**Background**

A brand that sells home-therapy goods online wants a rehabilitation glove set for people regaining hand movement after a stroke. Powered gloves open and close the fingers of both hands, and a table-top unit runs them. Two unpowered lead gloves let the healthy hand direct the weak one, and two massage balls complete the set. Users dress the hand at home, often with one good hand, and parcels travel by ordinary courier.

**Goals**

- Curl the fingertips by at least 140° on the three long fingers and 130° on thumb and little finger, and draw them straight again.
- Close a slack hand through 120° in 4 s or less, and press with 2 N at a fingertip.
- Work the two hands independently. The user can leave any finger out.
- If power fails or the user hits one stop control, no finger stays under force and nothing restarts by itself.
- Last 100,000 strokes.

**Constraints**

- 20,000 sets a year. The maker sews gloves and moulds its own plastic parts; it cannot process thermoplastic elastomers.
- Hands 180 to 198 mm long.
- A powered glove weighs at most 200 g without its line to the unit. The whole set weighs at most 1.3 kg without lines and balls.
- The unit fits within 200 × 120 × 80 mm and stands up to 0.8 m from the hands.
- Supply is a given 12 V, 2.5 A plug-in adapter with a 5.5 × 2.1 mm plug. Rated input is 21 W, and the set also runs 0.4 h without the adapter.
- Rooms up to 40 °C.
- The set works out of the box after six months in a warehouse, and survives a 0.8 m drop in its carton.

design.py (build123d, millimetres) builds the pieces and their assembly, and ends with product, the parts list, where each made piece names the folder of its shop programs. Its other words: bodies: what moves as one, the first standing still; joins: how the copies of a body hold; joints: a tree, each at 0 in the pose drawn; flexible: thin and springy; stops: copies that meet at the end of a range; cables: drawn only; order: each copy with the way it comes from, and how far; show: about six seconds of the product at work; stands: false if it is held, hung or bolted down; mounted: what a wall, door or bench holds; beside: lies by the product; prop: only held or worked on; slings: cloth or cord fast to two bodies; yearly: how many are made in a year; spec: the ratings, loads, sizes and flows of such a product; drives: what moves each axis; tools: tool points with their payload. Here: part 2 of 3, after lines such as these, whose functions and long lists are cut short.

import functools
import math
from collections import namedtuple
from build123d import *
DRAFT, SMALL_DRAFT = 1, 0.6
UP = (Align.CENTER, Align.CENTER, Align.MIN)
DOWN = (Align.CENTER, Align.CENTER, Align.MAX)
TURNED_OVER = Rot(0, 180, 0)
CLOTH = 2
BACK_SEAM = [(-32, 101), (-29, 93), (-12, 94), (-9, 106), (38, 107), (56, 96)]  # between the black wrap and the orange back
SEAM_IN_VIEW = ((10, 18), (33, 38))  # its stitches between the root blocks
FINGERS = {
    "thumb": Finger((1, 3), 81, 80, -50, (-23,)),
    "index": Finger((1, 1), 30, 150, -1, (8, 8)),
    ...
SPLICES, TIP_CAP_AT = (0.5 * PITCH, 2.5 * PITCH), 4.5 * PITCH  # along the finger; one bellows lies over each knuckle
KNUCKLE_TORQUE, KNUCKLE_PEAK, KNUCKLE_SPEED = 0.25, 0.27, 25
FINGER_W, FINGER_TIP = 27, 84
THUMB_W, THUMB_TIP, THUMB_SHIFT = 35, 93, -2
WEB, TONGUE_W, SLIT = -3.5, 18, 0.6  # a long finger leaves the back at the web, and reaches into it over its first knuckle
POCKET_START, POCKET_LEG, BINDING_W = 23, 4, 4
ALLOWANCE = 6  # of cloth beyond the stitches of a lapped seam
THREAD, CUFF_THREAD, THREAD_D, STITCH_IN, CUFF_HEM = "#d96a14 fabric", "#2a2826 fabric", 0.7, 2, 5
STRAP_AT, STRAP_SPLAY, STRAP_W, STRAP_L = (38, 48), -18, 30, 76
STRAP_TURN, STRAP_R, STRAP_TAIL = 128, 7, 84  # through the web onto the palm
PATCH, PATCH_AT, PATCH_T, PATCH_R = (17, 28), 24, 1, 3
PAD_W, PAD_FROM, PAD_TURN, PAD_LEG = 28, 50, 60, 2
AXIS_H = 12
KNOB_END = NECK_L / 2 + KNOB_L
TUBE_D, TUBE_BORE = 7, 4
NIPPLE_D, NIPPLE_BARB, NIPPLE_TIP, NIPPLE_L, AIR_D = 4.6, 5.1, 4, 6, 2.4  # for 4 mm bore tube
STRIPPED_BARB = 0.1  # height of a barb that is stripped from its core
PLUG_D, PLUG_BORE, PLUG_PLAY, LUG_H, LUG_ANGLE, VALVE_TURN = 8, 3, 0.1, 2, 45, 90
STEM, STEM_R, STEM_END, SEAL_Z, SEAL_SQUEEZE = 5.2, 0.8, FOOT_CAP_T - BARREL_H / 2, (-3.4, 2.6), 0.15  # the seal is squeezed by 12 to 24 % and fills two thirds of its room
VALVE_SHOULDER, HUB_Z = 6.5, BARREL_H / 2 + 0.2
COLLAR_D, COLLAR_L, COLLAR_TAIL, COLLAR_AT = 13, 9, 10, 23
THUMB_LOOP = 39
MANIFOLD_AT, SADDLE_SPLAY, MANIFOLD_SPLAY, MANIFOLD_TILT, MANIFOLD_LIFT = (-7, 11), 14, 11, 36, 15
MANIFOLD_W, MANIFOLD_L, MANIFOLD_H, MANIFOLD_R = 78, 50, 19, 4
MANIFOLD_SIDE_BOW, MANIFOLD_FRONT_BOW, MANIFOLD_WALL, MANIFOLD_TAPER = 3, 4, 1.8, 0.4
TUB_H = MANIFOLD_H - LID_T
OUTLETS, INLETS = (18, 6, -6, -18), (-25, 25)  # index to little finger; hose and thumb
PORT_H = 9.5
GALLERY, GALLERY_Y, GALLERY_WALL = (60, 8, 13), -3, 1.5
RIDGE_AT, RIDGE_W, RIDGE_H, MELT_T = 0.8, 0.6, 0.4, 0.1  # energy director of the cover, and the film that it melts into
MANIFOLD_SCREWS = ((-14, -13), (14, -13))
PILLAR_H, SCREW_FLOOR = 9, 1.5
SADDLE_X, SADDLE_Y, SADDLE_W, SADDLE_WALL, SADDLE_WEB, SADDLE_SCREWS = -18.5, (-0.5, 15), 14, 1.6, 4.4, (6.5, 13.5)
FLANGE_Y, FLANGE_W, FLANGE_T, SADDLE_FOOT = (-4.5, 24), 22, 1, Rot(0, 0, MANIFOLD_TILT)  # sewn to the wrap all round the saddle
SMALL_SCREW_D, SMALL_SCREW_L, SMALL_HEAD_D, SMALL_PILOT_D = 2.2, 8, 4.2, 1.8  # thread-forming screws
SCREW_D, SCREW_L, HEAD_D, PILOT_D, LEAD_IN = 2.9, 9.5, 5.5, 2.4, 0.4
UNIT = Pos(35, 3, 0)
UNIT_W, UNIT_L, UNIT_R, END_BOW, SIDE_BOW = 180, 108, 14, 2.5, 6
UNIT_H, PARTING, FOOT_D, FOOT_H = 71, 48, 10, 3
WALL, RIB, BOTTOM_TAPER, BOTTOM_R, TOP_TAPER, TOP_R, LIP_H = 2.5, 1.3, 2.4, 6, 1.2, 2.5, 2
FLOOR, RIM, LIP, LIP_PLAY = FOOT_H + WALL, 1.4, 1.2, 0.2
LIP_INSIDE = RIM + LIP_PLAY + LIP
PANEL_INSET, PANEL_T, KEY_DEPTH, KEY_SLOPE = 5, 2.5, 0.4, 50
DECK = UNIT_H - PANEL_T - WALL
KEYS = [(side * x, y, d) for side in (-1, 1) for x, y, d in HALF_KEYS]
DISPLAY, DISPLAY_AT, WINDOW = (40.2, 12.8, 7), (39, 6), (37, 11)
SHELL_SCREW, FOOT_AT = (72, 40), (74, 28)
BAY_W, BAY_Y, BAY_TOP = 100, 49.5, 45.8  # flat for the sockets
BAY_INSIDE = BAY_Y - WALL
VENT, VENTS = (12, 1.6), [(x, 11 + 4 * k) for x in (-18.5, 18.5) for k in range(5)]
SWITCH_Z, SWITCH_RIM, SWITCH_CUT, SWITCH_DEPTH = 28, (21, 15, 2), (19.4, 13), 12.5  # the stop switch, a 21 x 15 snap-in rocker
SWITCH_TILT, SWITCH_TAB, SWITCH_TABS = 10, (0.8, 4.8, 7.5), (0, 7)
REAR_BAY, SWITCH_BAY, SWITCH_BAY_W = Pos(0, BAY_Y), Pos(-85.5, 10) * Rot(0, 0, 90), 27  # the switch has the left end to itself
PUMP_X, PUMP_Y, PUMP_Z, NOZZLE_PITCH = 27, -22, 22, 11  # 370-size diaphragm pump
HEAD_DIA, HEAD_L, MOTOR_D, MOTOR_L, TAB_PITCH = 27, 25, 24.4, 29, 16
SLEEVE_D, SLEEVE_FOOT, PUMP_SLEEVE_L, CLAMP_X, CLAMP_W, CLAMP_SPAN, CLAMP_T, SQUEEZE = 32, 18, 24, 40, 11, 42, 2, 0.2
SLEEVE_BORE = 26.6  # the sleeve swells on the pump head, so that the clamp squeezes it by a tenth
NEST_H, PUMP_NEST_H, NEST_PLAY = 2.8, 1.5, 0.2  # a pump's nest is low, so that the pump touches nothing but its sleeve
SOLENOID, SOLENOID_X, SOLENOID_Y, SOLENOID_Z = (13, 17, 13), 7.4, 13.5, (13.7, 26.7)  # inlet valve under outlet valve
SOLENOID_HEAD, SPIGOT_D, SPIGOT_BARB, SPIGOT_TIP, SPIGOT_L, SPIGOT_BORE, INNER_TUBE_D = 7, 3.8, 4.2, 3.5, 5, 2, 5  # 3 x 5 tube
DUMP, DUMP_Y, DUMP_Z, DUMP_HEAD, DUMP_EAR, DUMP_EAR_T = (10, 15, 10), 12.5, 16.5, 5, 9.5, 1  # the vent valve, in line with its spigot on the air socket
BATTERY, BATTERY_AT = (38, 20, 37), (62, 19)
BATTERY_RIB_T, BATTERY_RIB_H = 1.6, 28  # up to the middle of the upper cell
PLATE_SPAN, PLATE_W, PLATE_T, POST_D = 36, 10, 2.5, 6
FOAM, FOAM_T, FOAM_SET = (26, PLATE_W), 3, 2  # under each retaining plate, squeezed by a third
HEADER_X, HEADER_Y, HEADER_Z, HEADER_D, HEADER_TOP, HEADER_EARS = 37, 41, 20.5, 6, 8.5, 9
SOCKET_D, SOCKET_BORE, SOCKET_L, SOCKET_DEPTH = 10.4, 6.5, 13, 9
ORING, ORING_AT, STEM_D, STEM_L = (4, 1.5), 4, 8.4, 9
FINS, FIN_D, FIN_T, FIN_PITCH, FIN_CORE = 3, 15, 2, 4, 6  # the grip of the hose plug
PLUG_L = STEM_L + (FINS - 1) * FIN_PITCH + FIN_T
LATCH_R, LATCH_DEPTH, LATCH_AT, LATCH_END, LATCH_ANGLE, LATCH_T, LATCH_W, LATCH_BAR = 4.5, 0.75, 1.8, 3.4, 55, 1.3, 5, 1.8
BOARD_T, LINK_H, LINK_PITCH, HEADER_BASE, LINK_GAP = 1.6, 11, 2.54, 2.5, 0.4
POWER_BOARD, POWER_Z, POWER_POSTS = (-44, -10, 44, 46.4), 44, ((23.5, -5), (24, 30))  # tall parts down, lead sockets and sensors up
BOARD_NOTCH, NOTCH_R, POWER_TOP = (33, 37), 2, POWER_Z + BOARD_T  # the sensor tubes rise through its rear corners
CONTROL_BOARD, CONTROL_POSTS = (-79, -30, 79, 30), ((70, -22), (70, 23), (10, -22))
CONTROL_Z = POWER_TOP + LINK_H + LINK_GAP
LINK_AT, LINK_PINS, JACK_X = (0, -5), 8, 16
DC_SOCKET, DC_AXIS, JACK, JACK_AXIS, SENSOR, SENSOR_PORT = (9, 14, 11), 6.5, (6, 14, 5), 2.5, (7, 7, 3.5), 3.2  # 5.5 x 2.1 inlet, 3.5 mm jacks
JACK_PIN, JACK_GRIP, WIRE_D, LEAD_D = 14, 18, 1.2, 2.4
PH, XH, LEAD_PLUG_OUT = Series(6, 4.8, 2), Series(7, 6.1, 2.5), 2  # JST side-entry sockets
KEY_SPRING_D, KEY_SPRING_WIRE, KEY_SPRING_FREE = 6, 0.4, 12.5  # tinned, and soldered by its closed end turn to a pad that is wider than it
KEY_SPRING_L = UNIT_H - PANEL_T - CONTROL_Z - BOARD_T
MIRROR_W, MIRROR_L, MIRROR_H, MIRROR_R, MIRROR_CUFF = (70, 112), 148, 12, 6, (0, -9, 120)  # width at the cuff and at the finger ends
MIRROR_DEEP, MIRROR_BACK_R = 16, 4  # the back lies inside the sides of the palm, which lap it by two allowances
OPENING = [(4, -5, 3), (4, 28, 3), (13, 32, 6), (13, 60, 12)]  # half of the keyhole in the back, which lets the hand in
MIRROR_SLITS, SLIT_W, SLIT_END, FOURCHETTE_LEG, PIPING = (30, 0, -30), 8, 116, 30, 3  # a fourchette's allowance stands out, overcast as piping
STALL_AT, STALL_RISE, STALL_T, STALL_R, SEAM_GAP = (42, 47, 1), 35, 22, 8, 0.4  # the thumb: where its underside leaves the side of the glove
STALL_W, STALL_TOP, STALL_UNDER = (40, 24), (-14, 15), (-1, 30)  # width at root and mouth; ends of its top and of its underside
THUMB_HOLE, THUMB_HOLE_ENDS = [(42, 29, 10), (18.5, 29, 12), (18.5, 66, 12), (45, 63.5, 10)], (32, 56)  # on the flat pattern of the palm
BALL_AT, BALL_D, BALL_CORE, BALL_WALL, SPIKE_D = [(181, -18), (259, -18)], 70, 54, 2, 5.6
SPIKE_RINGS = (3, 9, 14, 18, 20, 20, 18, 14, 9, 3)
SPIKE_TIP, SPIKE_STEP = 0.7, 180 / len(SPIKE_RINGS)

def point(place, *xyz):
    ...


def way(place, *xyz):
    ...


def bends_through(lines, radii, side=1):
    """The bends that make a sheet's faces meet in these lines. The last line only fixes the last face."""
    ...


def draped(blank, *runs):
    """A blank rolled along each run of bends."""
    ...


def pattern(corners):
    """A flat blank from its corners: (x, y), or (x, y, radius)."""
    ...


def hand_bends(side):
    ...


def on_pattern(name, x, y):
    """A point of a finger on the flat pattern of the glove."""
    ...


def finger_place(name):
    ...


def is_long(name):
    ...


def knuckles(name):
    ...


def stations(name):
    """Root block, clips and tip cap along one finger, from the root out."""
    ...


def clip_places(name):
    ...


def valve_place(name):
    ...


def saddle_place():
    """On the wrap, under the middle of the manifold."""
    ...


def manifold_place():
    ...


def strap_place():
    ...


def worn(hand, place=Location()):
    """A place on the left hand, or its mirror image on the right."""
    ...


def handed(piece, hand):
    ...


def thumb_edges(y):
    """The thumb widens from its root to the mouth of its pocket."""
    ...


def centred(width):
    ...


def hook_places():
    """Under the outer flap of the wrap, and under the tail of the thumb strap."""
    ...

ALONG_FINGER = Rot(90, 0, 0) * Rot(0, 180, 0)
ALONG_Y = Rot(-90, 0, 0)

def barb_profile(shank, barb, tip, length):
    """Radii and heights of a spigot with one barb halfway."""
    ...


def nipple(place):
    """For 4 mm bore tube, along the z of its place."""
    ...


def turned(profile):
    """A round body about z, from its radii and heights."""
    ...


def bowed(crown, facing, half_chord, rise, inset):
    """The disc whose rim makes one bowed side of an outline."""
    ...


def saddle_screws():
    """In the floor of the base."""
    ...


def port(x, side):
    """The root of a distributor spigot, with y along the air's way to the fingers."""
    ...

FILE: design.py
def gallery_room():
    with BuildPart(mode=Mode.PRIVATE) as room:
        with BuildSketch(Plane.XY.offset(MANIFOLD_WALL + GALLERY[2])):
            with Locations((0, GALLERY_Y)):
                RectangleRounded(GALLERY[0] - 2 * GALLERY_WALL, GALLERY[1] - 2 * GALLERY_WALL, 1)
        extrude(amount=GALLERY_WALL - GALLERY[2], taper=DRAFT)
    return room.part


def distributor_ports():
    return [port(x, side) * Rot(-90 * side, 0, 0) for side, row in ((1, OUTLETS), (-1, INLETS)) for x in row]


def make_distributor():
    """One gallery from the hose to the five branches"""
    with BuildPart() as gallery:
        with BuildSketch(Plane.XY.offset(PORT_H)) as plan:
            with Locations((0, GALLERY_Y)):
                RectangleRounded(*GALLERY[:2], 1.5)
        extrude(plan.sketch, amount=MANIFOLD_WALL + GALLERY[2] - PORT_H, taper=DRAFT)
        extrude(plan.sketch, amount=MANIFOLD_WALL - PORT_H, taper=DRAFT)
        for place in distributor_ports():
            add(nipple(place))
            add(place * Pos(0, 0, -0.5) * Solid.make_cylinder(NIPPLE_D / 2, 0.5))
            add(place * Pos(0, 0, -2 * GALLERY_WALL) * Solid.make_cylinder(AIR_D / 2, NIPPLE_L + 2 * GALLERY_WALL), mode=Mode.SUBTRACT)
        add(gallery_room(), mode=Mode.SUBTRACT)
    return gallery.part


def cover_outline(inset, z=0):
    with BuildSketch(mode=Mode.PRIVATE) as outline:
        RectangleRounded(GALLERY[0] - 2 * inset, GALLERY[1] - 2 * inset, 1.4)
    return Pos(0, 0, z) * outline.sketch


def make_distributor_cover(welded=True):
    """Located by its tongue and welded on ultrasonically. It is moulded with a ridge all round, which melts into a film on the land"""
    film = RIDGE_W * RIDGE_H / 2 / MELT_T
    root, tip, height = (film, film, MELT_T) if welded else (RIDGE_W - 0.05, 0.05, RIDGE_H)
    with BuildPart() as cover:
        for side, mode in ((-1, Mode.ADD), (1, Mode.SUBTRACT)):
            loft([cover_outline(RIDGE_AT + side * root / 2), cover_outline(RIDGE_AT + side * tip / 2, -height)], ruled=True, mode=mode)
        extrude(cover_outline(0.1), amount=TUB_H - MANIFOLD_WALL - GALLERY[2] - MELT_T - 0.1, taper=DRAFT)
        extrude(cover_outline(GALLERY_WALL + 0.1), amount=-1.2, taper=10)
    return cover.part


def saddle_pilots():
    """Along -z from the top of the saddle."""
    return [SADDLE_FOOT * Pos(0, MANIFOLD_LIFT) * SADDLE_FOOT.inverse() * Pos(along, 0) * Rot(-90, 0, 0) for along in SADDLE_SCREWS]


def make_manifold_saddle():
    """Fills the wedge between the wrap and the manifold, which is screwed onto it along y. Its x points to the fingers"""
    top = lambda x: (x, MANIFOLD_LIFT - x * math.tan(math.radians(MANIFOLD_TILT)))
    with BuildPart() as saddle:
        with BuildSketch(Plane(SADDLE_FOOT)):
            with Locations((FLANGE_Y[0], 0)):
                Rectangle(FLANGE_Y[1] - FLANGE_Y[0], FLANGE_T, align=Align.MIN)
        extrude(amount=FLANGE_W / 2, both=True, taper=SMALL_DRAFT)
        with BuildSketch(Plane(SADDLE_FOOT)) as wedge:
            Polygon(*((x, 0) for x in SADDLE_Y), *(top(x) for x in SADDLE_Y[::-1]), align=None)
        extrude(amount=SADDLE_W / 2, both=True, taper=SMALL_DRAFT)
        pocket = offset(wedge.sketch, -SADDLE_WALL, mode=Mode.PRIVATE)
        for side in (-1, 1):
            extrude(Pos(0, 0, side * SADDLE_W / 2) * pocket, amount=(SADDLE_W - SADDLE_WEB) / 2, dir=(0, 0, -side), taper=SMALL_DRAFT, mode=Mode.SUBTRACT)
        add([place * pilot((0, 0, 0), MANIFOLD_WALL - SMALL_SCREW_L - 0.6, SMALL_PILOT_D) for place in saddle_pilots()], mode=Mode.SUBTRACT)
    return saddle.part


# ======== Tubes of the glove, cut from 4 x 7 silicone hose.
def tube_between(rear, front, rear_run=NIPPLE_L, front_run=NIPPLE_L, ease=None):
    """Pushed over two spigots: it leaves the first along its y, and reaches the second along its y."""
    start, end = point(rear, 0, rear_run), point(front, 0, -front_run)
    ease = ease or (end - start).length / 3
    with BuildPart() as tube:
        with BuildLine():
            if way(rear, 0, 1).cross(front.position - rear.position).length < 1e-3:
                Line(rear.position, front.position)
            else:
                Line(rear.position, start)
                Bezier(start, point(rear, 0, rear_run + ease), point(front, 0, -front_run - ease), end)
                Line(end, front.position)
        with BuildSketch(Plane(rear.position, z_dir=way(rear, 0, 1))):
            Circle(TUBE_D / 2)
            Circle(TUBE_BORE / 2, mode=Mode.SUBTRACT)
        sweep()
    return tube.part


@functools.cache
def make_finger_tube(name, hand):
    """From a valve to its root block."""
    if hand == "right":
        return handed(make_finger_tube(name, "left"), hand)
    return tube_between(valve_place(name) * Pos(0, VALVE_SHOULDER), clip_places(name)[0] * Pos(0, -KNOB_END, AXIS_H), front_run=NIPPLE_L + 2)


@functools.cache
def make_branch_tube(name, hand):
    """From the distributor to a valve."""
    if hand == "right":
        return handed(make_branch_tube(name, "left"), hand)
    valve = valve_place(name) * Pos(0, -VALVE_SHOULDER)
    if name == "thumb":
        return tube_between(manifold_place() * port(INLETS[1], -1) * Rot(0, 0, 180), valve, 14, COLLAR_AT + 2, THUMB_LOOP)
    return tube_between(manifold_place() * port(OUTLETS[list(FINGERS).index(name) - 1], 1), valve)


# ======== Pump unit.
def both(*spots):
    return [(side * x, y) for x, y in spots for side in (-1, 1)]


def four(x, y):
    return both((x, -y), (x, y))


def unit_outline(inset, z):
    x, y = UNIT_W / 2, UNIT_L / 2
    with BuildSketch(mode=Mode.PRIVATE) as outline:
        Rectangle(UNIT_W + 1, UNIT_L + 1)
        for side in (-1, 1):
            add(bowed((0, side * y), 90 * side, x - END_BOW, SIDE_BOW, inset), mode=Mode.INTERSECT)
            add(bowed((side * x, 0), 90 - 90 * side, y - SIDE_BOW, END_BOW, inset), mode=Mode.INTERSECT)
        fillet(outline.vertices(), UNIT_R - inset)
    return Pos(0, 0, z) * outline.sketch


def bowl(inset, z, taper, radius):
    """A shell's outside or inside, from the parting to its rounded end at z."""
    with BuildPart(mode=Mode.PRIVATE) as shell:
        loft([unit_outline(inset, PARTING), unit_outline(inset + taper, z)], ruled=True)
        fillet(shell.edges().group_by(Axis.Z)[-1 if z > PARTING else 0], radius)
    return shell.part


def posts():
    """Screw posts of the bottom shell: x, y, top."""
    clamps = both(*((CLAMP_X, PUMP_Y + side * CLAMP_SPAN / 2) for side in (-1, 1)))
    valves = both((PLATE_SPAN / 2, SOLENOID_Y))
    battery = [(BATTERY_AT[0], BATTERY_AT[1] + side * PLATE_SPAN / 2) for side in (-1, 1)]
    tops = {"clamp": PUMP_Z, "valves": SOLENOID_Z[1] + SOLENOID[2] / 2 + FOAM_SET, "battery": FLOOR + BATTERY[2] + FOAM_SET, "board": POWER_Z, "vents": DUMP_Z - DUMP_EAR_T / 2}
    return {name: [(x, y, tops[name]) for x, y in spots] for name, spots in zip(tops, (clamps, valves, battery, both(*POWER_POSTS), both((HEADER_X - DUMP_EAR, DUMP_Y))))}


def tall_posts():
    """These are cored from underneath."""
    return [post for name, row in posts().items() if name != "vents" for post in row]


def tapered(at, radius, height):
    """A post or core pin with its tip at a point; a positive height reaches down from it."""
    grow = abs(height) * math.tan(math.radians(SMALL_DRAFT))
    return Pos(at) * Rot(180 * (height > 0), 0, 0) * Solid.make_cone(radius, radius + grow, abs(height))


def pilot(mouth, depth, diameter=PILOT_D):
    """The cored hole for a thread-forming screw, with its lead-in; a positive depth reaches up from its mouth."""
    x, y, z = mouth
    lead_in = Pos(mouth) * Rot(180 * (depth < 0), 0, 0) * Solid.make_cone(diameter / 2 + LEAD_IN, diameter / 2 - 0.1, LEAD_IN + 0.1)
    return tapered((x, y, z + depth), diameter / 2 - abs(depth) * math.tan(math.radians(SMALL_DRAFT)), depth).fuse(lead_in)


def rear_holes():
    """x, z, width, height of each opening in the flat at the rear."""
    ports = [(0, POWER_Z - DC_AXIS, 10), *((x, POWER_Z - JACK_AXIS, 7.2) for x in (-JACK_X, JACK_X))]
    for x in (-HEADER_X, HEADER_X):
        ports += [(x, HEADER_Z, SOCKET_D + 0.3), *((x + ear, HEADER_Z, SMALL_SCREW_D + 0.3) for ear in (-HEADER_EARS, HEADER_EARS))]
    return [(x, z, d, d) for x, z, d in ports] + [(x, z, *VENT) for x, z in VENTS]


def bay(width, holes, square=False):
    """A flat recess in the wall, facing +y from y = 0, with its openings."""
    with BuildPart(mode=Mode.PRIVATE) as recess:
        with BuildSketch(Plane.XZ):
            with Locations((0, BAY_TOP)):
                RectangleRounded(width, BAY_TOP + 5, 3, align=(Align.CENTER, Align.MAX))
        extrude(amount=-30, taper=-DRAFT)
        with BuildSketch(Plane.XZ):
            for x, z, across, high in holes:
                with Locations((x, z)):
                    Rectangle(across, high) if square else Circle(across / 2) if across == high else SlotOverall(across, high)
        extrude(amount=WALL + 1)
    return recess.part


def rear_bay():
    return REAR_BAY * bay(BAY_W, rear_holes())


def switch_bay():
    return SWITCH_BAY * bay(SWITCH_BAY_W, [(0, SWITCH_Z, *SWITCH_CUT)], square=True)


def bottom_room():
    with BuildPart(mode=Mode.PRIVATE) as room:
        add(bowl(LIP_INSIDE, FLOOR, BOTTOM_TAPER + WALL - LIP_INSIDE, BOTTOM_R - WALL))
        for place, width, z in ((REAR_BAY, BAY_W, HEADER_Z - 3), (SWITCH_BAY, SWITCH_BAY_W, SWITCH_Z - 4)):
            pad = place * Pos(0, 10 - WALL, z) * Face.make_rect(width + 2 * WALL + 1, 20)
            extrude(pad, amount=PARTING, taper=SMALL_DRAFT, mode=Mode.SUBTRACT)
            extrude(pad, amount=z, dir=(0, 0, -1), taper=-SMALL_DRAFT, mode=Mode.SUBTRACT)
    return room.part


def make_bottom_shell():
    with BuildPart() as shell:
        add(bowl(0, FOOT_H, BOTTOM_TAPER, BOTTOM_R))
        add(bottom_room(), mode=Mode.SUBTRACT)
        extrude(unit_outline(RIM + LIP_PLAY, PARTING) - unit_outline(LIP_INSIDE, PARTING), amount=LIP_H)
        pumps = [(at, (PUMP_SLEEVE_L, SLEEVE_FOOT), PUMP_NEST_H) for at in both((CLAMP_X, PUMP_Y))]
        for at, (x, y), height in (*pumps, ((0, SOLENOID_Y), (2 * SOLENOID_X + SOLENOID[0], SOLENOID[1]), NEST_H), (BATTERY_AT, BATTERY[:2], NEST_H)):
            with BuildSketch(Plane.XY.offset(FLOOR)):  # nests of the pumps, the solenoid valves and the battery
                with Locations(at):
                    Rectangle(x + 2 * (NEST_PLAY + RIB), y + 2 * (NEST_PLAY + RIB))
                    Rectangle(x + 2 * NEST_PLAY, y + 2 * NEST_PLAY, mode=Mode.SUBTRACT)
            extrude(amount=height)
        reach = (PLATE_SPAN - BATTERY[1]) / 2 - NEST_PLAY
        with BuildSketch(Plane.XY.offset(FLOOR)):  # a rib from each of its posts keeps the battery upright
            with Locations(BATTERY_AT), GridLocations(0, PLATE_SPAN - reach, 1, 2):
                Rectangle(BATTERY_RIB_T, reach)
        extrude(amount=BATTERY_RIB_H, taper=SMALL_DRAFT)
        with Locations(*((0, SOLENOID_Y + y, FLOOR) for y in (-5, 5))):
            Box(2 * SOLENOID_X + SOLENOID[0] + 1, RIB, SOLENOID_Z[0] - SOLENOID[2] / 2 - FLOOR, align=UP)
        add(Pos(0, SOLENOID_Y, FLOOR) * Solid.extrude_taper(Face.make_rect(2 * SOLENOID_X - SOLENOID[0] - 0.3, SOLENOID[1]), (0, 0, SOLENOID_Z[1] - FLOOR), SMALL_DRAFT))
        for x, y in both((HEADER_X, DUMP_Y)):  # a rib under each vent valve, and one that keeps it from turning
            for along, size, top in ((-RIB / 2, (RIB, DUMP[1]), DUMP_Z - DUMP[2] / 2 - 0.1), (-(DUMP[1] + RIB) / 2 - 0.1, (DUMP[0], RIB), DUMP_Z)):
                add(Pos(x, y + along, FLOOR) * Solid.extrude_taper(Face.make_rect(*size), (0, 0, top - FLOOR), SMALL_DRAFT))
        for x, y, top in sum(posts().values(), []):
            add(tapered((x, y, top), POST_D / 2, top - FLOOR + 1))
            add(pilot((x, y, top), -SCREW_L), mode=Mode.SUBTRACT)
        for x, y, top in tall_posts():
            add(tapered((x, y, top - SCREW_L - 1.5), 1.7, top - SCREW_L), mode=Mode.SUBTRACT)
        for x, y in four(*SHELL_SCREW):
            add(tapered((x, y, PARTING), HEAD_D / 2 + 1.6, PARTING - FLOOR + 1))
            add(tapered((x, y, PARTING - WALL), HEAD_D / 2 + 0.3, PARTING), mode=Mode.SUBTRACT)
            add(Pos(x, y, PARTING - WALL) * Solid.make_cylinder(SCREW_D / 2 + 0.2, WALL), mode=Mode.SUBTRACT)
        add([rear_bay(), switch_bay()], mode=Mode.SUBTRACT)
    return shell.part


def make_top_shell():
    with BuildPart() as shell:
        add(bowl(0, UNIT_H, TOP_TAPER, TOP_R))
        add(bowl(WALL, DECK, TOP_TAPER, 1), mode=Mode.SUBTRACT)
        extrude(unit_outline(RIM, PARTING), amount=LIP_H + LIP_PLAY, mode=Mode.SUBTRACT)
        extrude(unit_outline(PANEL_INSET - 0.2, UNIT_H), amount=-PANEL_T, mode=Mode.SUBTRACT)
        for spots, end in ((four(*SHELL_SCREW), PARTING), (both(*CONTROL_POSTS), CONTROL_Z + BOARD_T)):
            for x, y in spots:
                add(tapered((x, y, end), POST_D / 2, end - DECK - 0.5))
                add(pilot((x, y, end), DECK - end + WALL / 2), mode=Mode.SUBTRACT)
        with BuildSketch(Plane.XY.offset(DECK)):  # the deck masks the light of the displays
            with Locations(*(key[:2] for key in KEYS)):
                Circle(KEY_SPRING_D / 2 + 0.5)
            with Locations(*both(DISPLAY_AT)):
                RectangleRounded(*WINDOW, 1)
        extrude(amount=WALL, mode=Mode.SUBTRACT)
    return shell.part


def make_front_panel():
    """Tinted, so that the digits shine through."""
    with BuildPart() as panel:
        extrude(unit_outline(PANEL_INSET, 0), amount=PANEL_T)
        with BuildSketch(Plane.XY.offset(PANEL_T)):
            for x, y, diameter in KEYS:
                with Locations((x, y)):
                    Circle(diameter / 2)
        extrude(amount=-KEY_DEPTH, taper=KEY_SLOPE, mode=Mode.SUBTRACT)
    return panel.part


def make_pump_sleeve():
    """Damps the pump; its foot stands in a nest of the shell."""
    with BuildPart() as sleeve:
        with BuildSketch():
            Circle(SLEEVE_D / 2)
            Rectangle(SLEEVE_FOOT, PUMP_Z - FLOOR, align=(Align.CENTER, Align.MAX))
            Circle(SLEEVE_BORE / 2, mode=Mode.SUBTRACT)
        extrude(amount=PUMP_SLEEVE_L / 2, both=True)
    return sleeve.part


def make_pump_clamp():
    """Squeezes the rubber sleeve into its nest."""
    inner = SLEEVE_D / 2
    with BuildPart() as clamp:
        with BuildSketch(Plane.YZ):
            with Locations((0, -SQUEEZE)):
                Circle(inner + CLAMP_T)
            Rectangle(CLAMP_SPAN + POST_D + 2, PLATE_T, align=(Align.CENTER, Align.MIN))
            with Locations((0, -SQUEEZE)):
                Circle(inner, mode=Mode.SUBTRACT)
            split(bisect_by=Plane.XZ, keep=Keep.BOTTOM)
        extrude(amount=CLAMP_W, both=True)
        add(Solid.extrude_taper(Face.make_rect(CLAMP_W, 2 * CLAMP_SPAN), (0, 0, SLEEVE_D), DRAFT), mode=Mode.INTERSECT)
        with Locations((0, -CLAMP_SPAN / 2), (0, CLAMP_SPAN / 2)):
            Cylinder(SCREW_D / 2 + 0.2, PLATE_T, align=UP, mode=Mode.SUBTRACT)
    return clamp.part


def make_retaining_plate():
    with BuildPart() as plate:
        with BuildSketch():
            SlotCenterToCenter(PLATE_SPAN, PLATE_W)
            with Locations(*both((PLATE_SPAN / 2, 0))):
                Circle(SCREW_D / 2 + 0.2, mode=Mode.SUBTRACT)
        extrude(amount=PLATE_T)
    return plate.part


def spigot(place, shank=SPIGOT_D):
    """For 3 mm bore tube, along the z of its place."""
    return place * turned(barb_profile(shank, SPIGOT_BARB, SPIGOT_TIP, SPIGOT_L))


def header_ports():
    """Inlet valve and relief valve on the sides, outlet valve and vent valve behind, pressure sensor on top."""
    low, high = (z - HEADER_Z for z in SOLENOID_Z)
    sides = [Pos(side * HEADER_D / 2, low) * Rot(0, 90 * side, 0) for side in (-1, 1)]
    return [*sides, *(Pos(0, y, -HEADER_D / 2) * TURNED_OVER for y in (high, DUMP_Z - HEADER_Z)), Pos(0, HEADER_TOP) * Rot(-90, 0, 0)]


def header_gallery():
    low = SOLENOID_Z[0] - HEADER_Z - 1.5
    return Pos(0, low) * Rot(-90, 0, 0) * Solid.make_cylinder(SPIGOT_BORE / 2, HEADER_TOP + SPIGOT_L - low)


def make_air_socket():
    """Takes the hose plug, and joins the air lines of one channel behind the wall. Its z points out of the unit"""
    low, seat = SOLENOID_Z[0] - HEADER_Z - 3, BAY_INSIDE - HEADER_Y
    with BuildPart() as socket:
        with Locations((0, HEADER_TOP)):
            Cylinder(HEADER_D / 2, HEADER_TOP - low, rotation=(90, 0, 0), align=UP)
        Cone(SOCKET_D / 2, SOCKET_D / 2 - 0.15, SOCKET_L, align=UP)
        add(Solid.extrude_taper(Face.make_rect(2 * HEADER_EARS, 1.8), (0, 0, seat), SMALL_DRAFT))
        with Locations(*both((HEADER_EARS, 0))):
            Cone(2.5, 2.4, seat, align=UP)
        add([pilot((x, y, seat), -seat, SMALL_PILOT_D) for x, y in both((HEADER_EARS, 0))], mode=Mode.SUBTRACT)
        for place, shank in zip(header_ports(), (SPIGOT_D, SPIGOT_D, *[SPIGOT_BARB - 2 * STRIPPED_BARB] * 2, SPIGOT_D)):
            add([spigot(place, shank), place * Pos(0, 0, -1.5) * Solid.make_cylinder(shank / 2, 1.5)])
        for place in header_ports()[:-1]:
            add(place * Pos(0, 0, -HEADER_D / 2) * Solid.make_cylinder(SPIGOT_BORE / 2, HEADER_D / 2 + SPIGOT_L), mode=Mode.SUBTRACT)
        add(header_gallery(), mode=Mode.SUBTRACT)
        Cylinder(SPIGOT_BORE / 2 - 0.05, SOCKET_L, align=UP, mode=Mode.SUBTRACT)
        with Locations((0, 0, SOCKET_L)):
            Cone(SOCKET_BORE / 2 - 0.04, SOCKET_BORE / 2 + 0.04, SOCKET_DEPTH, align=DOWN, mode=Mode.SUBTRACT)
            Cone(SOCKET_BORE / 2, SOCKET_BORE / 2 + LEAD_IN, 0.7, align=DOWN, mode=Mode.SUBTRACT)
        with BuildSketch(Plane.XZ):  # groove for the latches of the plug
            floor, rim = SOCKET_L - LATCH_AT, LATCH_R + LATCH_DEPTH
            Polygon((LATCH_R, floor), (LATCH_R, SOCKET_L - LATCH_END), (rim, SOCKET_L - LATCH_END), (rim, floor + LATCH_DEPTH / math.tan(math.radians(LATCH_ANGLE))), align=None)
        revolve(axis=Axis.Z, mode=Mode.SUBTRACT)
    return socket.part


def make_hose_plug():
    """Along y from its shoulder: the nose with its O-ring groove lies behind it, and two latches reach over the socket"""
    nose, root, end = SOCKET_BORE / 2 - 0.1, ORING[0] / 2 + 0.05, 1 - SOCKET_DEPTH
    groove = [ORING_AT - SOCKET_DEPTH + side * 0.7 * ORING[1] for side in (-1, 1)]
    hook, arm, bar = LATCH_R + 0.05, LATCH_R + LATCH_DEPTH, STEM_L - LATCH_BAR
    ramp = (arm - hook) / math.tan(math.radians(LATCH_ANGLE))
    fin = ((FIN_CORE / 2, 0), (FIN_D / 2, 0.3), (FIN_D / 2, FIN_T - 0.3), (FIN_CORE / 2, FIN_T))
    grip = [(r, STEM_L + k * FIN_PITCH + y) for k in range(FINS) for r, y in fin][1:]
    with BuildPart() as plug:
        with BuildSketch():
            Polygon((0, end), (nose - 0.4, end), (nose, end + 0.6), (nose, groove[0]), (root, groove[0]), (root, groove[1]), (nose, groove[1]), (nose, 0), (STEM_D / 2, 0.1), (STEM_D / 2, STEM_L), *grip, (0, PLUG_L), align=None)
        revolve(axis=Axis.Y)
        add(nipple(Pos(0, PLUG_L) * Rot(-90, 0, 0)))
        with BuildSketch():
            Polygon((0, bar), (arm - 0.5, bar), (arm, bar - 0.5), (arm, ramp - LATCH_AT - 0.1), (hook, -LATCH_AT - 0.1), (hook, -LATCH_AT - 0.5), (arm, 0.1 - LATCH_END), (arm + LATCH_T, 0.1 - LATCH_END), (arm + LATCH_T, STEM_L + 0.5), (0, STEM_L + 0.5), align=None)
            mirror(about=Plane.YZ)
        extrude(amount=LATCH_W / 2, both=True)
        Cylinder(AIR_D / 2, 4 * PLUG_L, rotation=(90, 0, 0), mode=Mode.SUBTRACT)
    return plug.part


def make_key_spring():
    with BuildPart() as spring:
        Cylinder(KEY_SPRING_D / 2, KEY_SPRING_L, align=UP)
        Cylinder(KEY_SPRING_D / 2 - KEY_SPRING_WIRE, KEY_SPRING_L, align=UP, mode=Mode.SUBTRACT)
    return spring.part


def make_board(extent, screws, legs=(), notch=None):
    x0, y0, x1, y1 = extent
    with BuildPart() as board:
        with BuildSketch():
            with Locations((x0, y0)):
                Rectangle(x1 - x0, y1 - y0, align=Align.MIN)
            if notch:
                with Locations(*both((x1, y1))):
                    RectangleRounded(2 * (x1 - notch[0]), 2 * (y1 - notch[1]), NOTCH_R, mode=Mode.SUBTRACT)
            with Locations(*both(*screws)):
                Circle(1.6, mode=Mode.SUBTRACT)
            for x, behind, diameter in legs:
                with Locations((x, y1 - behind)):
                    Circle(diameter / 2, mode=Mode.SUBTRACT)
        extrude(amount=BOARD_T)
    return board.part


# ======== Mirror gloves, cut and sewn from padded mesh: palm, back with its tab, three fourchettes and a set-in thumb.
@functools.cache
def mirror_bends(half, side):
    edge = mirror_edge(half, side)
    return bends_through([edge, [p - Vector(0, 0, MIRROR_H) for p in edge]], (MIRROR_R if half == "palm" else MIRROR_BACK_R,), side)


def mirror_edge(half, side):
    """The line in which the face of palm or back meets its side."""
    inset = (half == "back") * CLOTH * math.hypot(1, (MIRROR_W[1] - MIRROR_W[0]) / 2 / MIRROR_L)
    return [Vector(side * (w / 2 - inset), y) for w, y in zip(MIRROR_W, (0, MIRROR_L))]


def down_side(half, side, depth):
    """On the flat pattern: the line that lies so far down the side."""
    return [tuple(point(mirror_bends(half, side)[0].frame.inverse(), p.X, p.Y, -depth))[:2] for p in mirror_edge(half, side)]

def mirror_corners(half):
    slit = ((SLIT_W / 2, MIRROR_L), (SLIT_W / 2, SLIT_END, SLIT_W / 2 - 0.1), (-SLIT_W / 2, SLIT_END, SLIT_W / 2 - 0.1), (-SLIT_W / 2, MIRROR_L))
    slits = [(x + across, *rest) for x in MIRROR_SLITS for across, *rest in slit]
    if half == "palm":
        depth, cuff = MIRROR_H + 2 * ALLOWANCE, [MIRROR_CUFF]
    else:
        depth, cuff = MIRROR_DEEP, [*((-x, y, r) for x, y, r in OPENING), *OPENING[::-1]]
    return [*cuff, *down_side(half, 1, depth), *slits, *down_side(half, -1, depth)[::-1]]


def thumb_hole():
    """In the side of the palm toward +x, down to the edge of the back."""
    (x0, y0), (x1, y1) = down_side("palm", 1, MIRROR_H)
    first, last = ((x0 + (x1 - x0) * (y - y0) / (y1 - y0), y) for y in THUMB_HOLE_ENDS)
    return [first, *THUMB_HOLE, last]


@functools.cache
def make_mirror_half(half, hand="right"):
    """With its face at z = 0. One back serves both hands."""
    if hand == "left":
        return handed(make_mirror_half(half), "right")
    with BuildSketch() as blank:
        add(pattern(mirror_corners(half)))
        if half == "palm":
            add(pattern(thumb_hole()), mode=Mode.SUBTRACT)
    with BuildPart() as mesh:
        add(draped(blank.sketch, mirror_bends(half, 1), mirror_bends(half, -1)))
    return mesh.part


def stall_edge(side, y, z):
    share = (y - STALL_TOP[0]) / (STALL_UNDER[1] - STALL_TOP[0])
    return Vector(side * (STALL_W[0] + share * (STALL_W[1] - STALL_W[0])) / 2, y, z)


@functools.cache
def stall_bends(side):
    """The thumb is a tapered tube along y, with its top at z = 0 and its seam underneath."""
    top, under = ([stall_edge(side, y, z) for y in STALL_TOP] for z in (0, -STALL_T))
    return bends_through([top, under, [Vector(0, y, -STALL_T) for y in STALL_TOP]], (STALL_R, STALL_R), side)


def stall_ends():
    """The right half of its root and of its mouth on the flat pattern: each sweeps from the middle of the top to the seam in an S."""
    flat = lambda at: point(stall_bends(1)[-1].frame.inverse(), at)
    return [Edge.make_bezier((0, top), stall_edge(1, top, 0), flat(stall_edge(1, under, -STALL_T)), flat((SEAM_GAP / 2, under, -STALL_T))) for top, under in zip(STALL_TOP, STALL_UNDER)]


def make_mirror_thumb():
    root, mouth = stall_ends()
    with BuildSketch() as blank:
        with BuildLine():
            add([root, mouth])
            Line(root @ 1, mouth @ 1)
            mirror(about=Plane.YZ)
        make_face()
    with BuildPart() as thumb:
        add(draped(blank.sketch, stall_bends(1), stall_bends(-1)))
    return thumb.part


def stall_place(side):
    """On a glove whose thumb lies on that side."""
    x, y, z = STALL_AT
    return Pos(side * x, y, z) * Rot(0, 0, -90 * side) * Rot(STALL_RISE, 0, 0) * Pos(0, 0, STALL_T)


# ======== Standard parts.
def make_screw(d, length):
    """Pan-head thread-forming screw."""
    head_d, head_h = 1.9 * d, 0.83 * d
    with BuildPart() as screw:
        Cylinder(head_d / 2, head_h, align=UP)
        fillet(screw.edges().sort_by(Axis.Z)[-1], 0.4 * d)
        Cylinder(d / 2, length - 0.8 * d, align=DOWN)
        with Locations((0, 0, -length)):
            Cone(0.1 * d, d / 2, 0.8 * d, align=UP)
        with Locations((0, 0, head_h)), Locations(Location(), Rot(0, 0, 90)):
            Box(d, 0.2 * d, 0.5 * d, align=DOWN, mode=Mode.SUBTRACT)
    return screw.part


def make_pump():
    """Three-chamber diaphragm pump on a 370 motor, along z from the face of its head; the nozzles stand on the y axis."""
    with BuildPart() as pump:
        Cylinder(HEAD_DIA / 2, HEAD_L, align=UP)
        chamfer(pump.edges().sort_by(Axis.Z)[0], 0.6)
        with Locations((0, 0, HEAD_L)):
            Cylinder(MOTOR_D / 2, MOTOR_L, align=UP)
        with Locations((0, 0, HEAD_L + MOTOR_L)):
            Cylinder(3.2, 1.6, align=UP)
            with Locations(*both((TAB_PITCH / 2, 0))):
                Box(0.5, 2, 2.6, align=UP)
        with PolarLocations(HEAD_DIA / 2 - 2.8, 3):
            Cylinder(1.7, 1.2, align=DOWN)
        for side in (-1, 1):
            nozzle = Pos(0, side * NOZZLE_PITCH / 2) * TURNED_OVER
            add(spigot(nozzle))
            add(nozzle * Solid.make_cylinder(SPIGOT_BORE / 2, SPIGOT_L), mode=Mode.SUBTRACT)
    return pump.part


def solenoid_ports():
    """Common, normally closed, normally open."""
    head = -SOLENOID[1] / 2 - SOLENOID_HEAD
    return [Pos(0, head) * Rot(90, 0, 0), Pos(SOLENOID[0] / 2 - 1.5, head + SOLENOID_HEAD / 2) * Rot(0, 90, 0), Pos(0, SOLENOID[1] / 2) * Rot(-90, 0, 0)]


def make_solenoid_valve():
    """Three-way air valve: an open steel frame round the coil, and a plastic head."""
    with BuildPart() as valve:
        Box(*SOLENOID)
        Box(SOLENOID[0], SOLENOID[1] - 2, SOLENOID[2] - 2, mode=Mode.SUBTRACT)
        Cylinder(SOLENOID[2] / 2 - 1.2, SOLENOID[1], rotation=(90, 0, 0))
        with Locations((0, -(SOLENOID[1] + SOLENOID_HEAD) / 2)):
            Box(SOLENOID[0] - 3, SOLENOID_HEAD, SOLENOID[2] - 3)
        for place in solenoid_ports():
            add(spigot(place))
            add(place * Solid.make_cylinder(SPIGOT_BORE / 2, SPIGOT_L), mode=Mode.SUBTRACT)
    return valve.part


def make_vent_valve():
    """Two-way air valve, open to the room without current; an ear on its frame takes one screw."""
    head = DUMP[1] / 2 + DUMP_HEAD / 2
    port = Pos(0, head + DUMP_HEAD / 2) * ALONG_Y
    with BuildPart() as valve:
        Box(*DUMP)
        with Locations((-1, 0)):
            Box(DUMP[0], DUMP[1] - 2, DUMP[2], mode=Mode.SUBTRACT)
        Cylinder(DUMP[2] / 2 - 1.2, DUMP[1], rotation=(90, 0, 0))
        with Locations((0, head)):
            Box(DUMP[0] - 2, DUMP_HEAD, DUMP[2] - 2)
            Cylinder(SPIGOT_BORE / 2 - 0.25, DUMP[2], mode=Mode.SUBTRACT)
        with Locations((DUMP[0] / 2, 0)):
            Box(DUMP_EAR + (POST_D - DUMP[0]) / 2, POST_D, DUMP_EAR_T, align=(Align.MIN, Align.CENTER, Align.CENTER))
        with Locations((DUMP_EAR, 0)):
            Cylinder(SCREW_D / 2 + 0.2, DUMP_EAR_T, mode=Mode.SUBTRACT)
        add(spigot(port))
        add(Pos(0, head) * ALONG_Y * Solid.make_cylinder(SPIGOT_BORE / 2, DUMP_HEAD + SPIGOT_L), mode=Mode.SUBTRACT)
    return valve.part


def make_bush(outer, bore, length, depth=None):
    """A round part with a bore from its foot: relief valve, palm button."""
    with BuildPart() as bush:
        Cylinder(outer / 2, length, align=UP)
        if bore:
            Cylinder(bore / 2, depth or length, align=UP, mode=Mode.SUBTRACT)
    return bush.part


def make_switch_housing():
    """Along z out of the wall, which its two wedges snap behind."""
    (length, width), wall, end = SWITCH_CUT, WALL, SWITCH_CUT[0] / 2 - 0.2
    with BuildPart() as housing:
        Box(*SWITCH_RIM, align=UP)
        fillet(housing.edges().filter_by(Axis.Z), 1)
        chamfer(housing.edges().group_by(Axis.Z)[-1], 0.5)
        Box(length - 0.3, width - 0.3, SWITCH_DEPTH, align=DOWN)
        with BuildSketch(Plane.XZ):
            Polygon((end, -wall), (end + 0.7, -wall), (end, -0.65 * SWITCH_DEPTH), align=None)
            mirror(about=Plane.YZ)
        extrude(amount=width / 4, both=True)
        with Locations((0, 0, SWITCH_RIM[2])):
            Box(length - 2.3, width - 1.7, SWITCH_DEPTH / 2, align=DOWN, mode=Mode.SUBTRACT)
        with Locations((0, 0, SWITCH_RIM[2] / 2)):
            Cylinder(0.65, width - 0.8, rotation=(90, 0, 0), mode=Mode.SUBTRACT)
        with Locations(*((x, 0, -SWITCH_DEPTH) for x in SWITCH_TABS)):
            Box(*SWITCH_TAB, align=DOWN)
    return housing.part


def make_switch_rocker():
    """About its pivot, which lies along y."""
    (length, width), hollow = SWITCH_CUT, SWITCH_RIM[2] / 2 + 0.3
    reach = length / 2 - 1.3
    rise = hollow + reach * math.tan(math.radians(SWITCH_TILT))
    with BuildPart() as rocker:
        with BuildSketch(Plane.XZ):
            Circle(reach)
            Polygon((0, hollow), (-reach, rise), (-reach, -2), (reach, -2), (reach, rise), align=None, mode=Mode.INTERSECT)
        extrude(amount=width / 2 - 1, both=True)
        Cylinder(0.6, width - 0.9, rotation=(90, 0, 0))
    return rocker.part


def make_case(size, radius=0):
    """A part in a plain case: battery, display."""
    with BuildPart() as case:
        Box(*size, align=UP)
        if radius:
            fillet(case.edges().filter_by(Axis.X), radius)
    return case.part


def link_pins(z, length):
    return [Pos(LINK_PITCH * (k - (LINK_PINS - 1) / 2), 0, z) * Solid.make_cylinder(0.4, length) for k in range(LINK_PINS)]


def make_link_header():
    with BuildPart() as header:
        Box(LINK_PITCH * LINK_PINS, LINK_PITCH, HEADER_BASE, align=UP)
        add(link_pins(HEADER_BASE, 6))
    return header.part


def make_link_socket():
    with BuildPart() as socket:
        Box(LINK_PITCH * LINK_PINS, LINK_PITCH, LINK_H - HEADER_BASE, align=UP)
        add(link_pins(1.5, LINK_H), mode=Mode.SUBTRACT)
    return socket.part


def make_board_socket(size, axis, bore, pin=0):
    """Power inlet or jack, with its mouth at y = 0."""
    with BuildPart() as socket:
        Box(*size, align=(Align.CENTER, Align.MAX, Align.MIN))
        with Locations((0, 0, axis)):
            Cylinder(bore / 2, size[1] - 1.5 if pin else JACK_PIN, rotation=(90, 0, 0), align=UP, mode=Mode.SUBTRACT)
            if pin:
                with Locations((0, -1)):
                    Cylinder(pin / 2, size[1] - 2, rotation=(90, 0, 0), align=UP)
    return socket.part


def make_pressure_sensor():
    with BuildPart() as sensor:
        Box(*SENSOR, align=UP)
        Cylinder(SENSOR_PORT / 2, SENSOR[2] + SPIGOT_L, align=UP)
        with Locations((0, 0, SENSOR[2])):
            Cylinder(0.6, SPIGOT_L, align=UP, mode=Mode.SUBTRACT)
    return sensor.part


def make_lead_socket(pins, series=PH):
    """It lies on the board with its mouth at x = 0, facing +x; a slot in its roof keys the plug."""
    mouth, width = (Align.MAX, Align.CENTER, Align.MIN), series.pitch * (pins + 1)
    with BuildPart() as socket:
        Box(series.length, width, series.height, align=mouth)
        with Locations((0, 0, 0.6)):
            Box(series.length - 1.5, width - 1, series.height - 1.2, align=mouth, mode=Mode.SUBTRACT)
            Box(series.length - 1.5, 1.6, series.height, align=mouth, mode=Mode.SUBTRACT)
    return socket.part


def make_lead_plug(pins, series=PH):
    rear, length = (Align.MAX, Align.CENTER, Align.MIN), series.length - 1.5 + LEAD_PLUG_OUT
    with BuildPart() as plug:
        with Locations((LEAD_PLUG_OUT, 0, 0.6)):
            Box(length, series.pitch * (pins + 1) - 1, series.height - 1.2, align=rear)
            Box(length, 1.4, series.height - 0.6, align=rear)
    return plug.part


def make_jack_plug():
    with BuildPart() as plug:
        Cylinder(1.75, JACK_PIN, align=DOWN)
        Cone(3.2, 2.2, JACK_GRIP, align=UP)
    return plug.part


def make_foot():
    with BuildPart() as foot:
        Cone(FOOT_D / 2 - 0.8, FOOT_D / 2, FOOT_H, align=DOWN)
    return foot.part


def make_o_ring():
    with BuildPart() as ring:
        Torus(sum(ORING) / 2, ORING[1] / 2)
    return ring.part


def make_ball():
    """Hollow massage ball; it stands on the three spikes round its pole."""
    root = BALL_CORE / 2 - 0.5
    spike = Pos(0, 0, root) * Solid.make_cone(SPIKE_D / 2, SPIKE_TIP, BALL_D / 2 - root)
    with BuildPart() as ball:
        Sphere(BALL_CORE / 2)
        add([Rot(0, 0, 360 * (k + row % 2 / 2) / count) * Rot(0, (row + 0.5) * SPIKE_STEP, 0) * spike for row, count in enumerate(SPIKE_RINGS) for k in range(count)])
        Sphere(BALL_CORE / 2 - BALL_WALL, mode=Mode.SUBTRACT)
    return ball.part


# ======== Putting it together: every copy gets its place, its body, its joins and its step.
places, bodies, joins, joints, stops, drives, slings, order, cables = {}, {"frame": []}, *([] for _ in range(7))


def copy(piece, place, body="frame"):
    places.setdefault(piece, []).append(place)
    name = f"{piece}-{len(places[piece])}"
    bodies.setdefault(body, []).append(name)
    return name


def put(copies, place=Location(), direction=(0, 0, 1), travel=30):
    return {"put": [copies] if isinstance(copies, str) else copies, "from": list(way(place, *direction)), "travel": travel}


def group(name, steps, *how):
    return [{"group": name, "steps": steps}, put("@" + name, *how)]


def join(how, one, *others):
    joins.extend([one, other, how] for other in others)


def stitch(hand, *through, thread=THREAD):
    """A line of thread on the face of the fabric, through (body, place, heading), drawn without its single stitches"""
    on_face = [(body, worn(hand, place * Pos(0, 0, THREAD_D / 2)), worn(hand, place * Pos(*heading, THREAD_D / 2))) for body, place, heading in through]
    cables.append({"d": THREAD_D, "finish": thread, "through": [[body, list(at.position), list((ahead.position - at.position).normalized())] for body, at, ahead in on_face]})


def stitch_box(top, size, thread, diagonal=False):
    """Round a patch."""
    x, y = (side / 2 - STITCH_IN for side in size)
    box = [Vector(sx * x, sy * y, THREAD_D / 2) for sx, sy in ((-1, -1), (1, -1), (1, 1), (-1, 1))]
    for a, b in [*zip(box, box[1:] + box[:1]), *[box[::2] if top.position.X < 0 else box[1::2]] * diagonal]:
        cable(THREAD_D, thread, (a, b - a), (b, b - a), place=top)


def on_hand(at):
    """Where a point of the flat pattern lies once the fabric is rolled round the hand."""
    side, frame = 1 if at.X > 0 else -1, Location()
    for bend in hand_bends(side):
        past = (at - bend.start).dot(bend.across)
        if past < bend.width:
            past, centre = max(past, 0), bend.start - Vector(0, 0, bend.radius + CLOTH)
            return frame * Pos(centre) * Location((0, 0, 0), bend.along * side, math.degrees(bend.angle) * past / bend.width) * Pos(at - centre - bend.across * past)
        frame = bend.frame
    return frame * Pos(at)


def stitch_wrap(hand):
    """The hem of the cuff from the saddle to the palm, the seam of the back, its edges between the fingers, and the strap patch."""
    hem = []
    for side, count in ((-1, 1), (1, 4)):
        bends, run = hand_bends(side)[:count], []
        for bend, before in zip(bends, [Location(), *(b.frame for b in bends)]):
            at, heading = bend.start + bend.along * CUFF_HEM, tuple(bend.across * side)[:2]
            run += [("frame", before * Pos(at), heading), ("frame", bend.frame * Pos(at + bend.across * bend.width), heading)]
        hem += run[::side]
    stitch(hand, *hem, thread=CUFF_THREAD)
    start, end = (Vector(corner) for corner in BACK_SEAM[3:5])
    runs = [[start + (end - start) * (x - start.X) / (end.X - start.X) for x in span] for span in SEAM_IN_VIEW]
    runs += [[Vector(on_pattern(name, side * (FINGER_W / 2 - STITCH_IN), WEB - STITCH_IN)) for name, side in zip(pair, (-1, 1))] for pair in (("index", "middle"), ("middle", "ring"))]
    for a, b in runs:
        stitch(hand, *(("frame", on_hand(a + (b - a) * k / 3), tuple(b - a)[:2]) for k in range(4)))
    stitch_box(worn(hand, strap_place() * Pos(0, PATCH_AT, PATCH_T)), PATCH, THREAD, diagonal=True)


def finger_links(hand, name):
    return ["frame", *(f"{hand} {name} {part}" for part in ("proximal", "middle", "distal"))]


def sew_finger(hand, name, back):
    """Panels and seats are sewn while the finger lies open; its pocket comes last. Gives its seats with their links."""
    thumb, links, face = name == "thumb", finger_links(hand, name), worn(hand, finger_place(name))
    at = lambda *xyz: worn(hand, finger_place(name) * Pos(*xyz))
    if thumb:
        kinds = ("Thumb root panel", "Thumb panel", "Thumb tip panel", "Thumb pocket")
    else:
        kinds = ("Finger root panel" if is_long(name) else "Little finger panel", "Finger panel", "Fingertip panel", "Fingertip pocket")
    panels = [copy(kind, at(0, 0, -CLOTH / 2) * (TURNED_OVER if hand == "right" else Location()), link) for kind, link in zip(kinds, links[1:])]
    for before, panel, one, other in zip([back, *panels], panels, links, links[1:]):
        join("sew", panel, before)
        slings.append([panel, one, other])
        order.append(put(panel, face))

    link_of = [sum(place.position.Y > knuckle.at for knuckle in knuckles(name).values()) for place in stations(name)]
    seats = [copy("Clip seat", worn(hand, place) * ALONG_FINGER, links[k]) for place, k in zip(clip_places(name), link_of)]
    for seat, k in zip(seats, link_of):
        join("sew", seat, [back, *panels][k])
    for seat, panel in zip((seats[1], seats[-5], seats[-3]), panels):
        join("sew", seat, panel)
    order.append(put(seats, face))

    pocket = copy(kinds[3], at(THUMB_SHIFT * thumb, POCKET_START, -CLOTH), links[3])
    join("sew", pocket, *panels[1:])
    slings.append([pocket, links[2], links[3]])
    order.append(put(pocket, face, (0, 0, -1), 15))
    if not thumb:
        binding = copy("Pocket binding", at(0, POCKET_START - BINDING_W, -CLOTH), links[2])
        join("sew", binding, panels[1], pocket)
        order.append(put(binding, face, (0, 0, -1), 15))

    width, tip = (THUMB_W, THUMB_TIP) if thumb else (FINGER_W, FINGER_TIP)
    edges = lambda y: thumb_edges(y) if thumb else centred(width)
    rows = [*[(links[1], WEB + STITCH_IN)] * is_long(name), (links[1], SPLICES[0]), (links[2], POCKET_START), (links[2], SPLICES[1]), (links[3], tip - width / 2)]
    up, down = ([(link, finger_place(name) * Pos(edges(y)[side > 0] - side * STITCH_IN, y), (0, -side)) for link, y in rows] for side in (-1, 1))
    crown = [(links[3], finger_place(name) * Pos(THUMB_SHIFT * thumb, tip - width / 2) * Rot(0, 0, turn) * Pos(0, width / 2 - STITCH_IN), (1, 0)) for turn in (45, 0, -45)]
    stitch(hand, *up, *crown, *down[::-1])
    return [(seat, links[k]) for seat, k in zip(seats, link_of)]


def veering(hand, name):
    """The root bellows is turned over where it veers the other way."""
    return TURNED_OVER if (name == "thumb") == (hand == "left") else Location()


def fit_actuator(hand, name, seats):
    """The lengths are fused on a hot tool and tested for leaks; the holders snap over them, and then onto their seats. Gives the root length."""
    links, face, spots = finger_links(hand, name), worn(hand, finger_place(name)), [worn(hand, place) for place in clip_places(name)]
    kinds = ["Root block", *["Clip"] * (len(spots) - 2), "Tip cap"]
    holders = [copy(kind, place * ALONG_FINGER, link) for kind, place, (_, link) in zip(kinds, spots, seats)]
    for holder, (seat, _) in zip(holders, seats):
        join("snap", holder, seat)
    ends, tube, steps = (0, *range(len(spots) - 5, len(spots), 2)), [], []
    lengths = ("Finger root bellows" if is_long(name) else "Short root bellows", "Bellows", "Tip bellows")
    # One pressure opens every group of folds, and the neoprene bends and stretches over the wearer's joints
    for k, (joint, knuckle) in enumerate(knuckles(name).items()):
        start, label = spots[ends[k]], f"{hand} {name} {joint}"
        bellows = copy(lengths[k], start * Pos(0, 0, AXIS_H) * veering(hand, name), links[k + 1])
        join("weld", bellows, *tube[-1:])
        join("snap", bellows, *holders[ends[k]:ends[k + 1] + (lengths[k] == "Tip bellows")])
        steps.append(put(bellows, start, (0, 1, 0), 8) if tube else {"put": [bellows]})
        tube.append(bellows)
        joints.append({"name": label, "type": "hinge", "on": links[k], "moves": links[k + 1], "at": list(point(face, 0, knuckle.at, -CLOTH / 2)), "axis": list(way(face, -1, 0, 0)), "range": list(knuckle.span), "flexes": bellows})
        drives.append({"joint": label, "by": [holders[ends[k]], bellows], "rated": KNUCKLE_TORQUE, "peak": KNUCKLE_PEAK, "speed": KNUCKLE_SPEED})
    order.extend(group(f"{hand} {name} actuator", [*steps, put(holders, face)], face))
    return tube[0]


def fit_valve(hand, name, bellows):
    """The hand valve of one finger, on its tube. Gives its body."""
    label, place = f"{hand} {name} valve", worn(hand, valve_place(name))
    tube = copy(f"{name.capitalize()} tube {hand}", worn(hand))
    body, plug, seal = copy("Valve body", place), copy("Valve plug", place, label), copy("Valve seal", place, label)
    cap = copy("Valve cap", place * Pos(0, 0, STEM_END), label)
    join("press", seal, plug)
    join("weld", cap, plug)
    join("press", tube, bellows, body)
    joints.append({"name": label, "type": "hinge", "on": "frame", "moves": label, "at": list(place.position), "axis": list(way(place, 0, 0, -1)), "range": [0, VALVE_TURN], "holds_by": [seal, body]})
    stops.extend({"joint": label, "at": angle, "between": [plug, body]} for angle in (0, VALVE_TURN))
    plugged = group(f"{label} plug", [{"put": [plug]}, put(seal, place, (0, 0, -1), 10)], place, (0, 0, 1), 20)
    valve = group(label, [{"put": [body]}, plugged[1], put(cap, place, (0, 0, -1), 10)], place, (0, -1, 0), NIPPLE_L + 1)
    order.extend([put(tube, worn(hand, clip_places(name)[0]), (0, -1, 0), NIPPLE_L + 1), plugged[0], *valve])
    return body


def fit_glove(hand):
    """Gives the wrist wrap."""
    frame, tab, box = worn(hand), worn(hand, strap_place()), worn(hand, manifold_place())
    wrap, back = copy(f"Wrist wrap {hand}", frame), copy(f"Glove back {hand}", frame)
    strap, patch = copy(f"Thumb strap {hand}", tab), copy("Strap patch", tab * Pos(0, PATCH_AT))
    pad = copy("Strap pad", tab * Pos(0, STRAP_L, -STRAP_R - CLOTH) * Rot(-PAD_FROM, 0, 0) * Rot(0, 0, 90) * Rot(0, -90, 0))
    join("sew", wrap, back, strap)
    join("sew", strap, patch, pad)
    order.extend([put(wrap, frame), put(back, frame), put(strap, tab, (0, 1, 0), 70), put(patch, tab), put(pad, tab, (0, 1, 0), 20)])
    for place, cloth in zip(hook_places(), (wrap, strap)):
        tape = copy("Hook tape", worn(hand, place))
        join("sew", tape, cloth)
        order.append(put(tape, worn(hand, place), (0, -1, 0), 70))
    stitch_wrap(hand)
    saddle = copy("Manifold saddle", worn(hand, saddle_place() * Pos(SADDLE_X, 0)) * Plane.YZ.location * SADDLE_FOOT.inverse())
    join("sew", saddle, wrap)
    order.append(put(saddle, worn(hand, saddle_place())))
    sewn = {name: sew_finger(hand, name, back if is_long(name) else wrap) for name in FINGERS}
    roots = {name: fit_actuator(hand, name, seats) for name, seats in sewn.items()}
    valves = {name: fit_valve(hand, name, root) for name, root in roots.items()}

    base = copy(f"Manifold base {hand}", box)
    fixing = [copy("Small screw", worn(hand, manifold_place() * Pos(at.X, at.Y, MANIFOLD_WALL))) for at in saddle_screws()]
    gallery, cover = copy("Distributor", box), copy("Distributor cover", box * Pos(0, GALLERY_Y, MANIFOLD_WALL + GALLERY[2] + MELT_T))
    join("weld", gallery, cover)
    order.extend([put(base, box, (0, -0.7, 0.7)), put(fixing, box), *group(f"{hand} distributor", [{"put": [gallery]}, put(cover, box)], box)])
    for name, valve in valves.items():
        branch = copy(f"{name.capitalize()} branch {hand}", frame)
        join("press", branch, gallery, valve)
        order.append({"put": [branch], "in_place": "threaded"})  # bent and pushed over both barbs
        if name == "thumb":
            collar = copy("Tube collar", worn(hand, valve_place(name) * Pos(0, -COLLAR_AT - COLLAR_L + 1) * Rot(-90, 0, 0) * Rot(0, 0, 180)))
            join("press", collar, branch)
            order.append({"put": [collar], "along": branch})
    lid = copy("Manifold lid", box * Pos(0, 0, TUB_H))
    screws = [copy("Small screw", box * Pos(*at, PILLAR_H - SCREW_FLOOR) * TURNED_OVER) for at in MANIFOLD_SCREWS]
    swing = {"at": list(point(box, 0, MANIFOLD_L / 2, TUB_H)), "axis": list(way(box, -1, 0, 0)), "angle": 10}  # its front edge goes in first, under the handles
    order.extend([{**put(lid, box, (0, -0.9, 0.45)), "turn": swing}, put(screws, box, (0, 0, -1), 16)])
    return wrap


def cable(diameter, finish, *through, place=UNIT):
    """Through points, each with the direction in which the cable passes it."""
    cables.append({"d": diameter, "finish": finish, "through": [["frame", list(point(place, *at)), list(way(place, *heading).normalized())] for at, heading in through]})


def screws_in(spots, under, turned=False):
    """Screws at x, y, top of the post, through a part of that thickness."""
    return [copy("Screw", UNIT * Pos(x, y, z - under if turned else z + under) * (TURNED_OVER if turned else Location())) for x, y, z in spots]


def on_power_board(x, y):
    return UNIT * Pos(x, y, POWER_Z) * TURNED_OVER


def air_socket_place(side):
    return UNIT * Pos(side * HEADER_X, HEADER_Y, HEADER_Z) * ALONG_FINGER
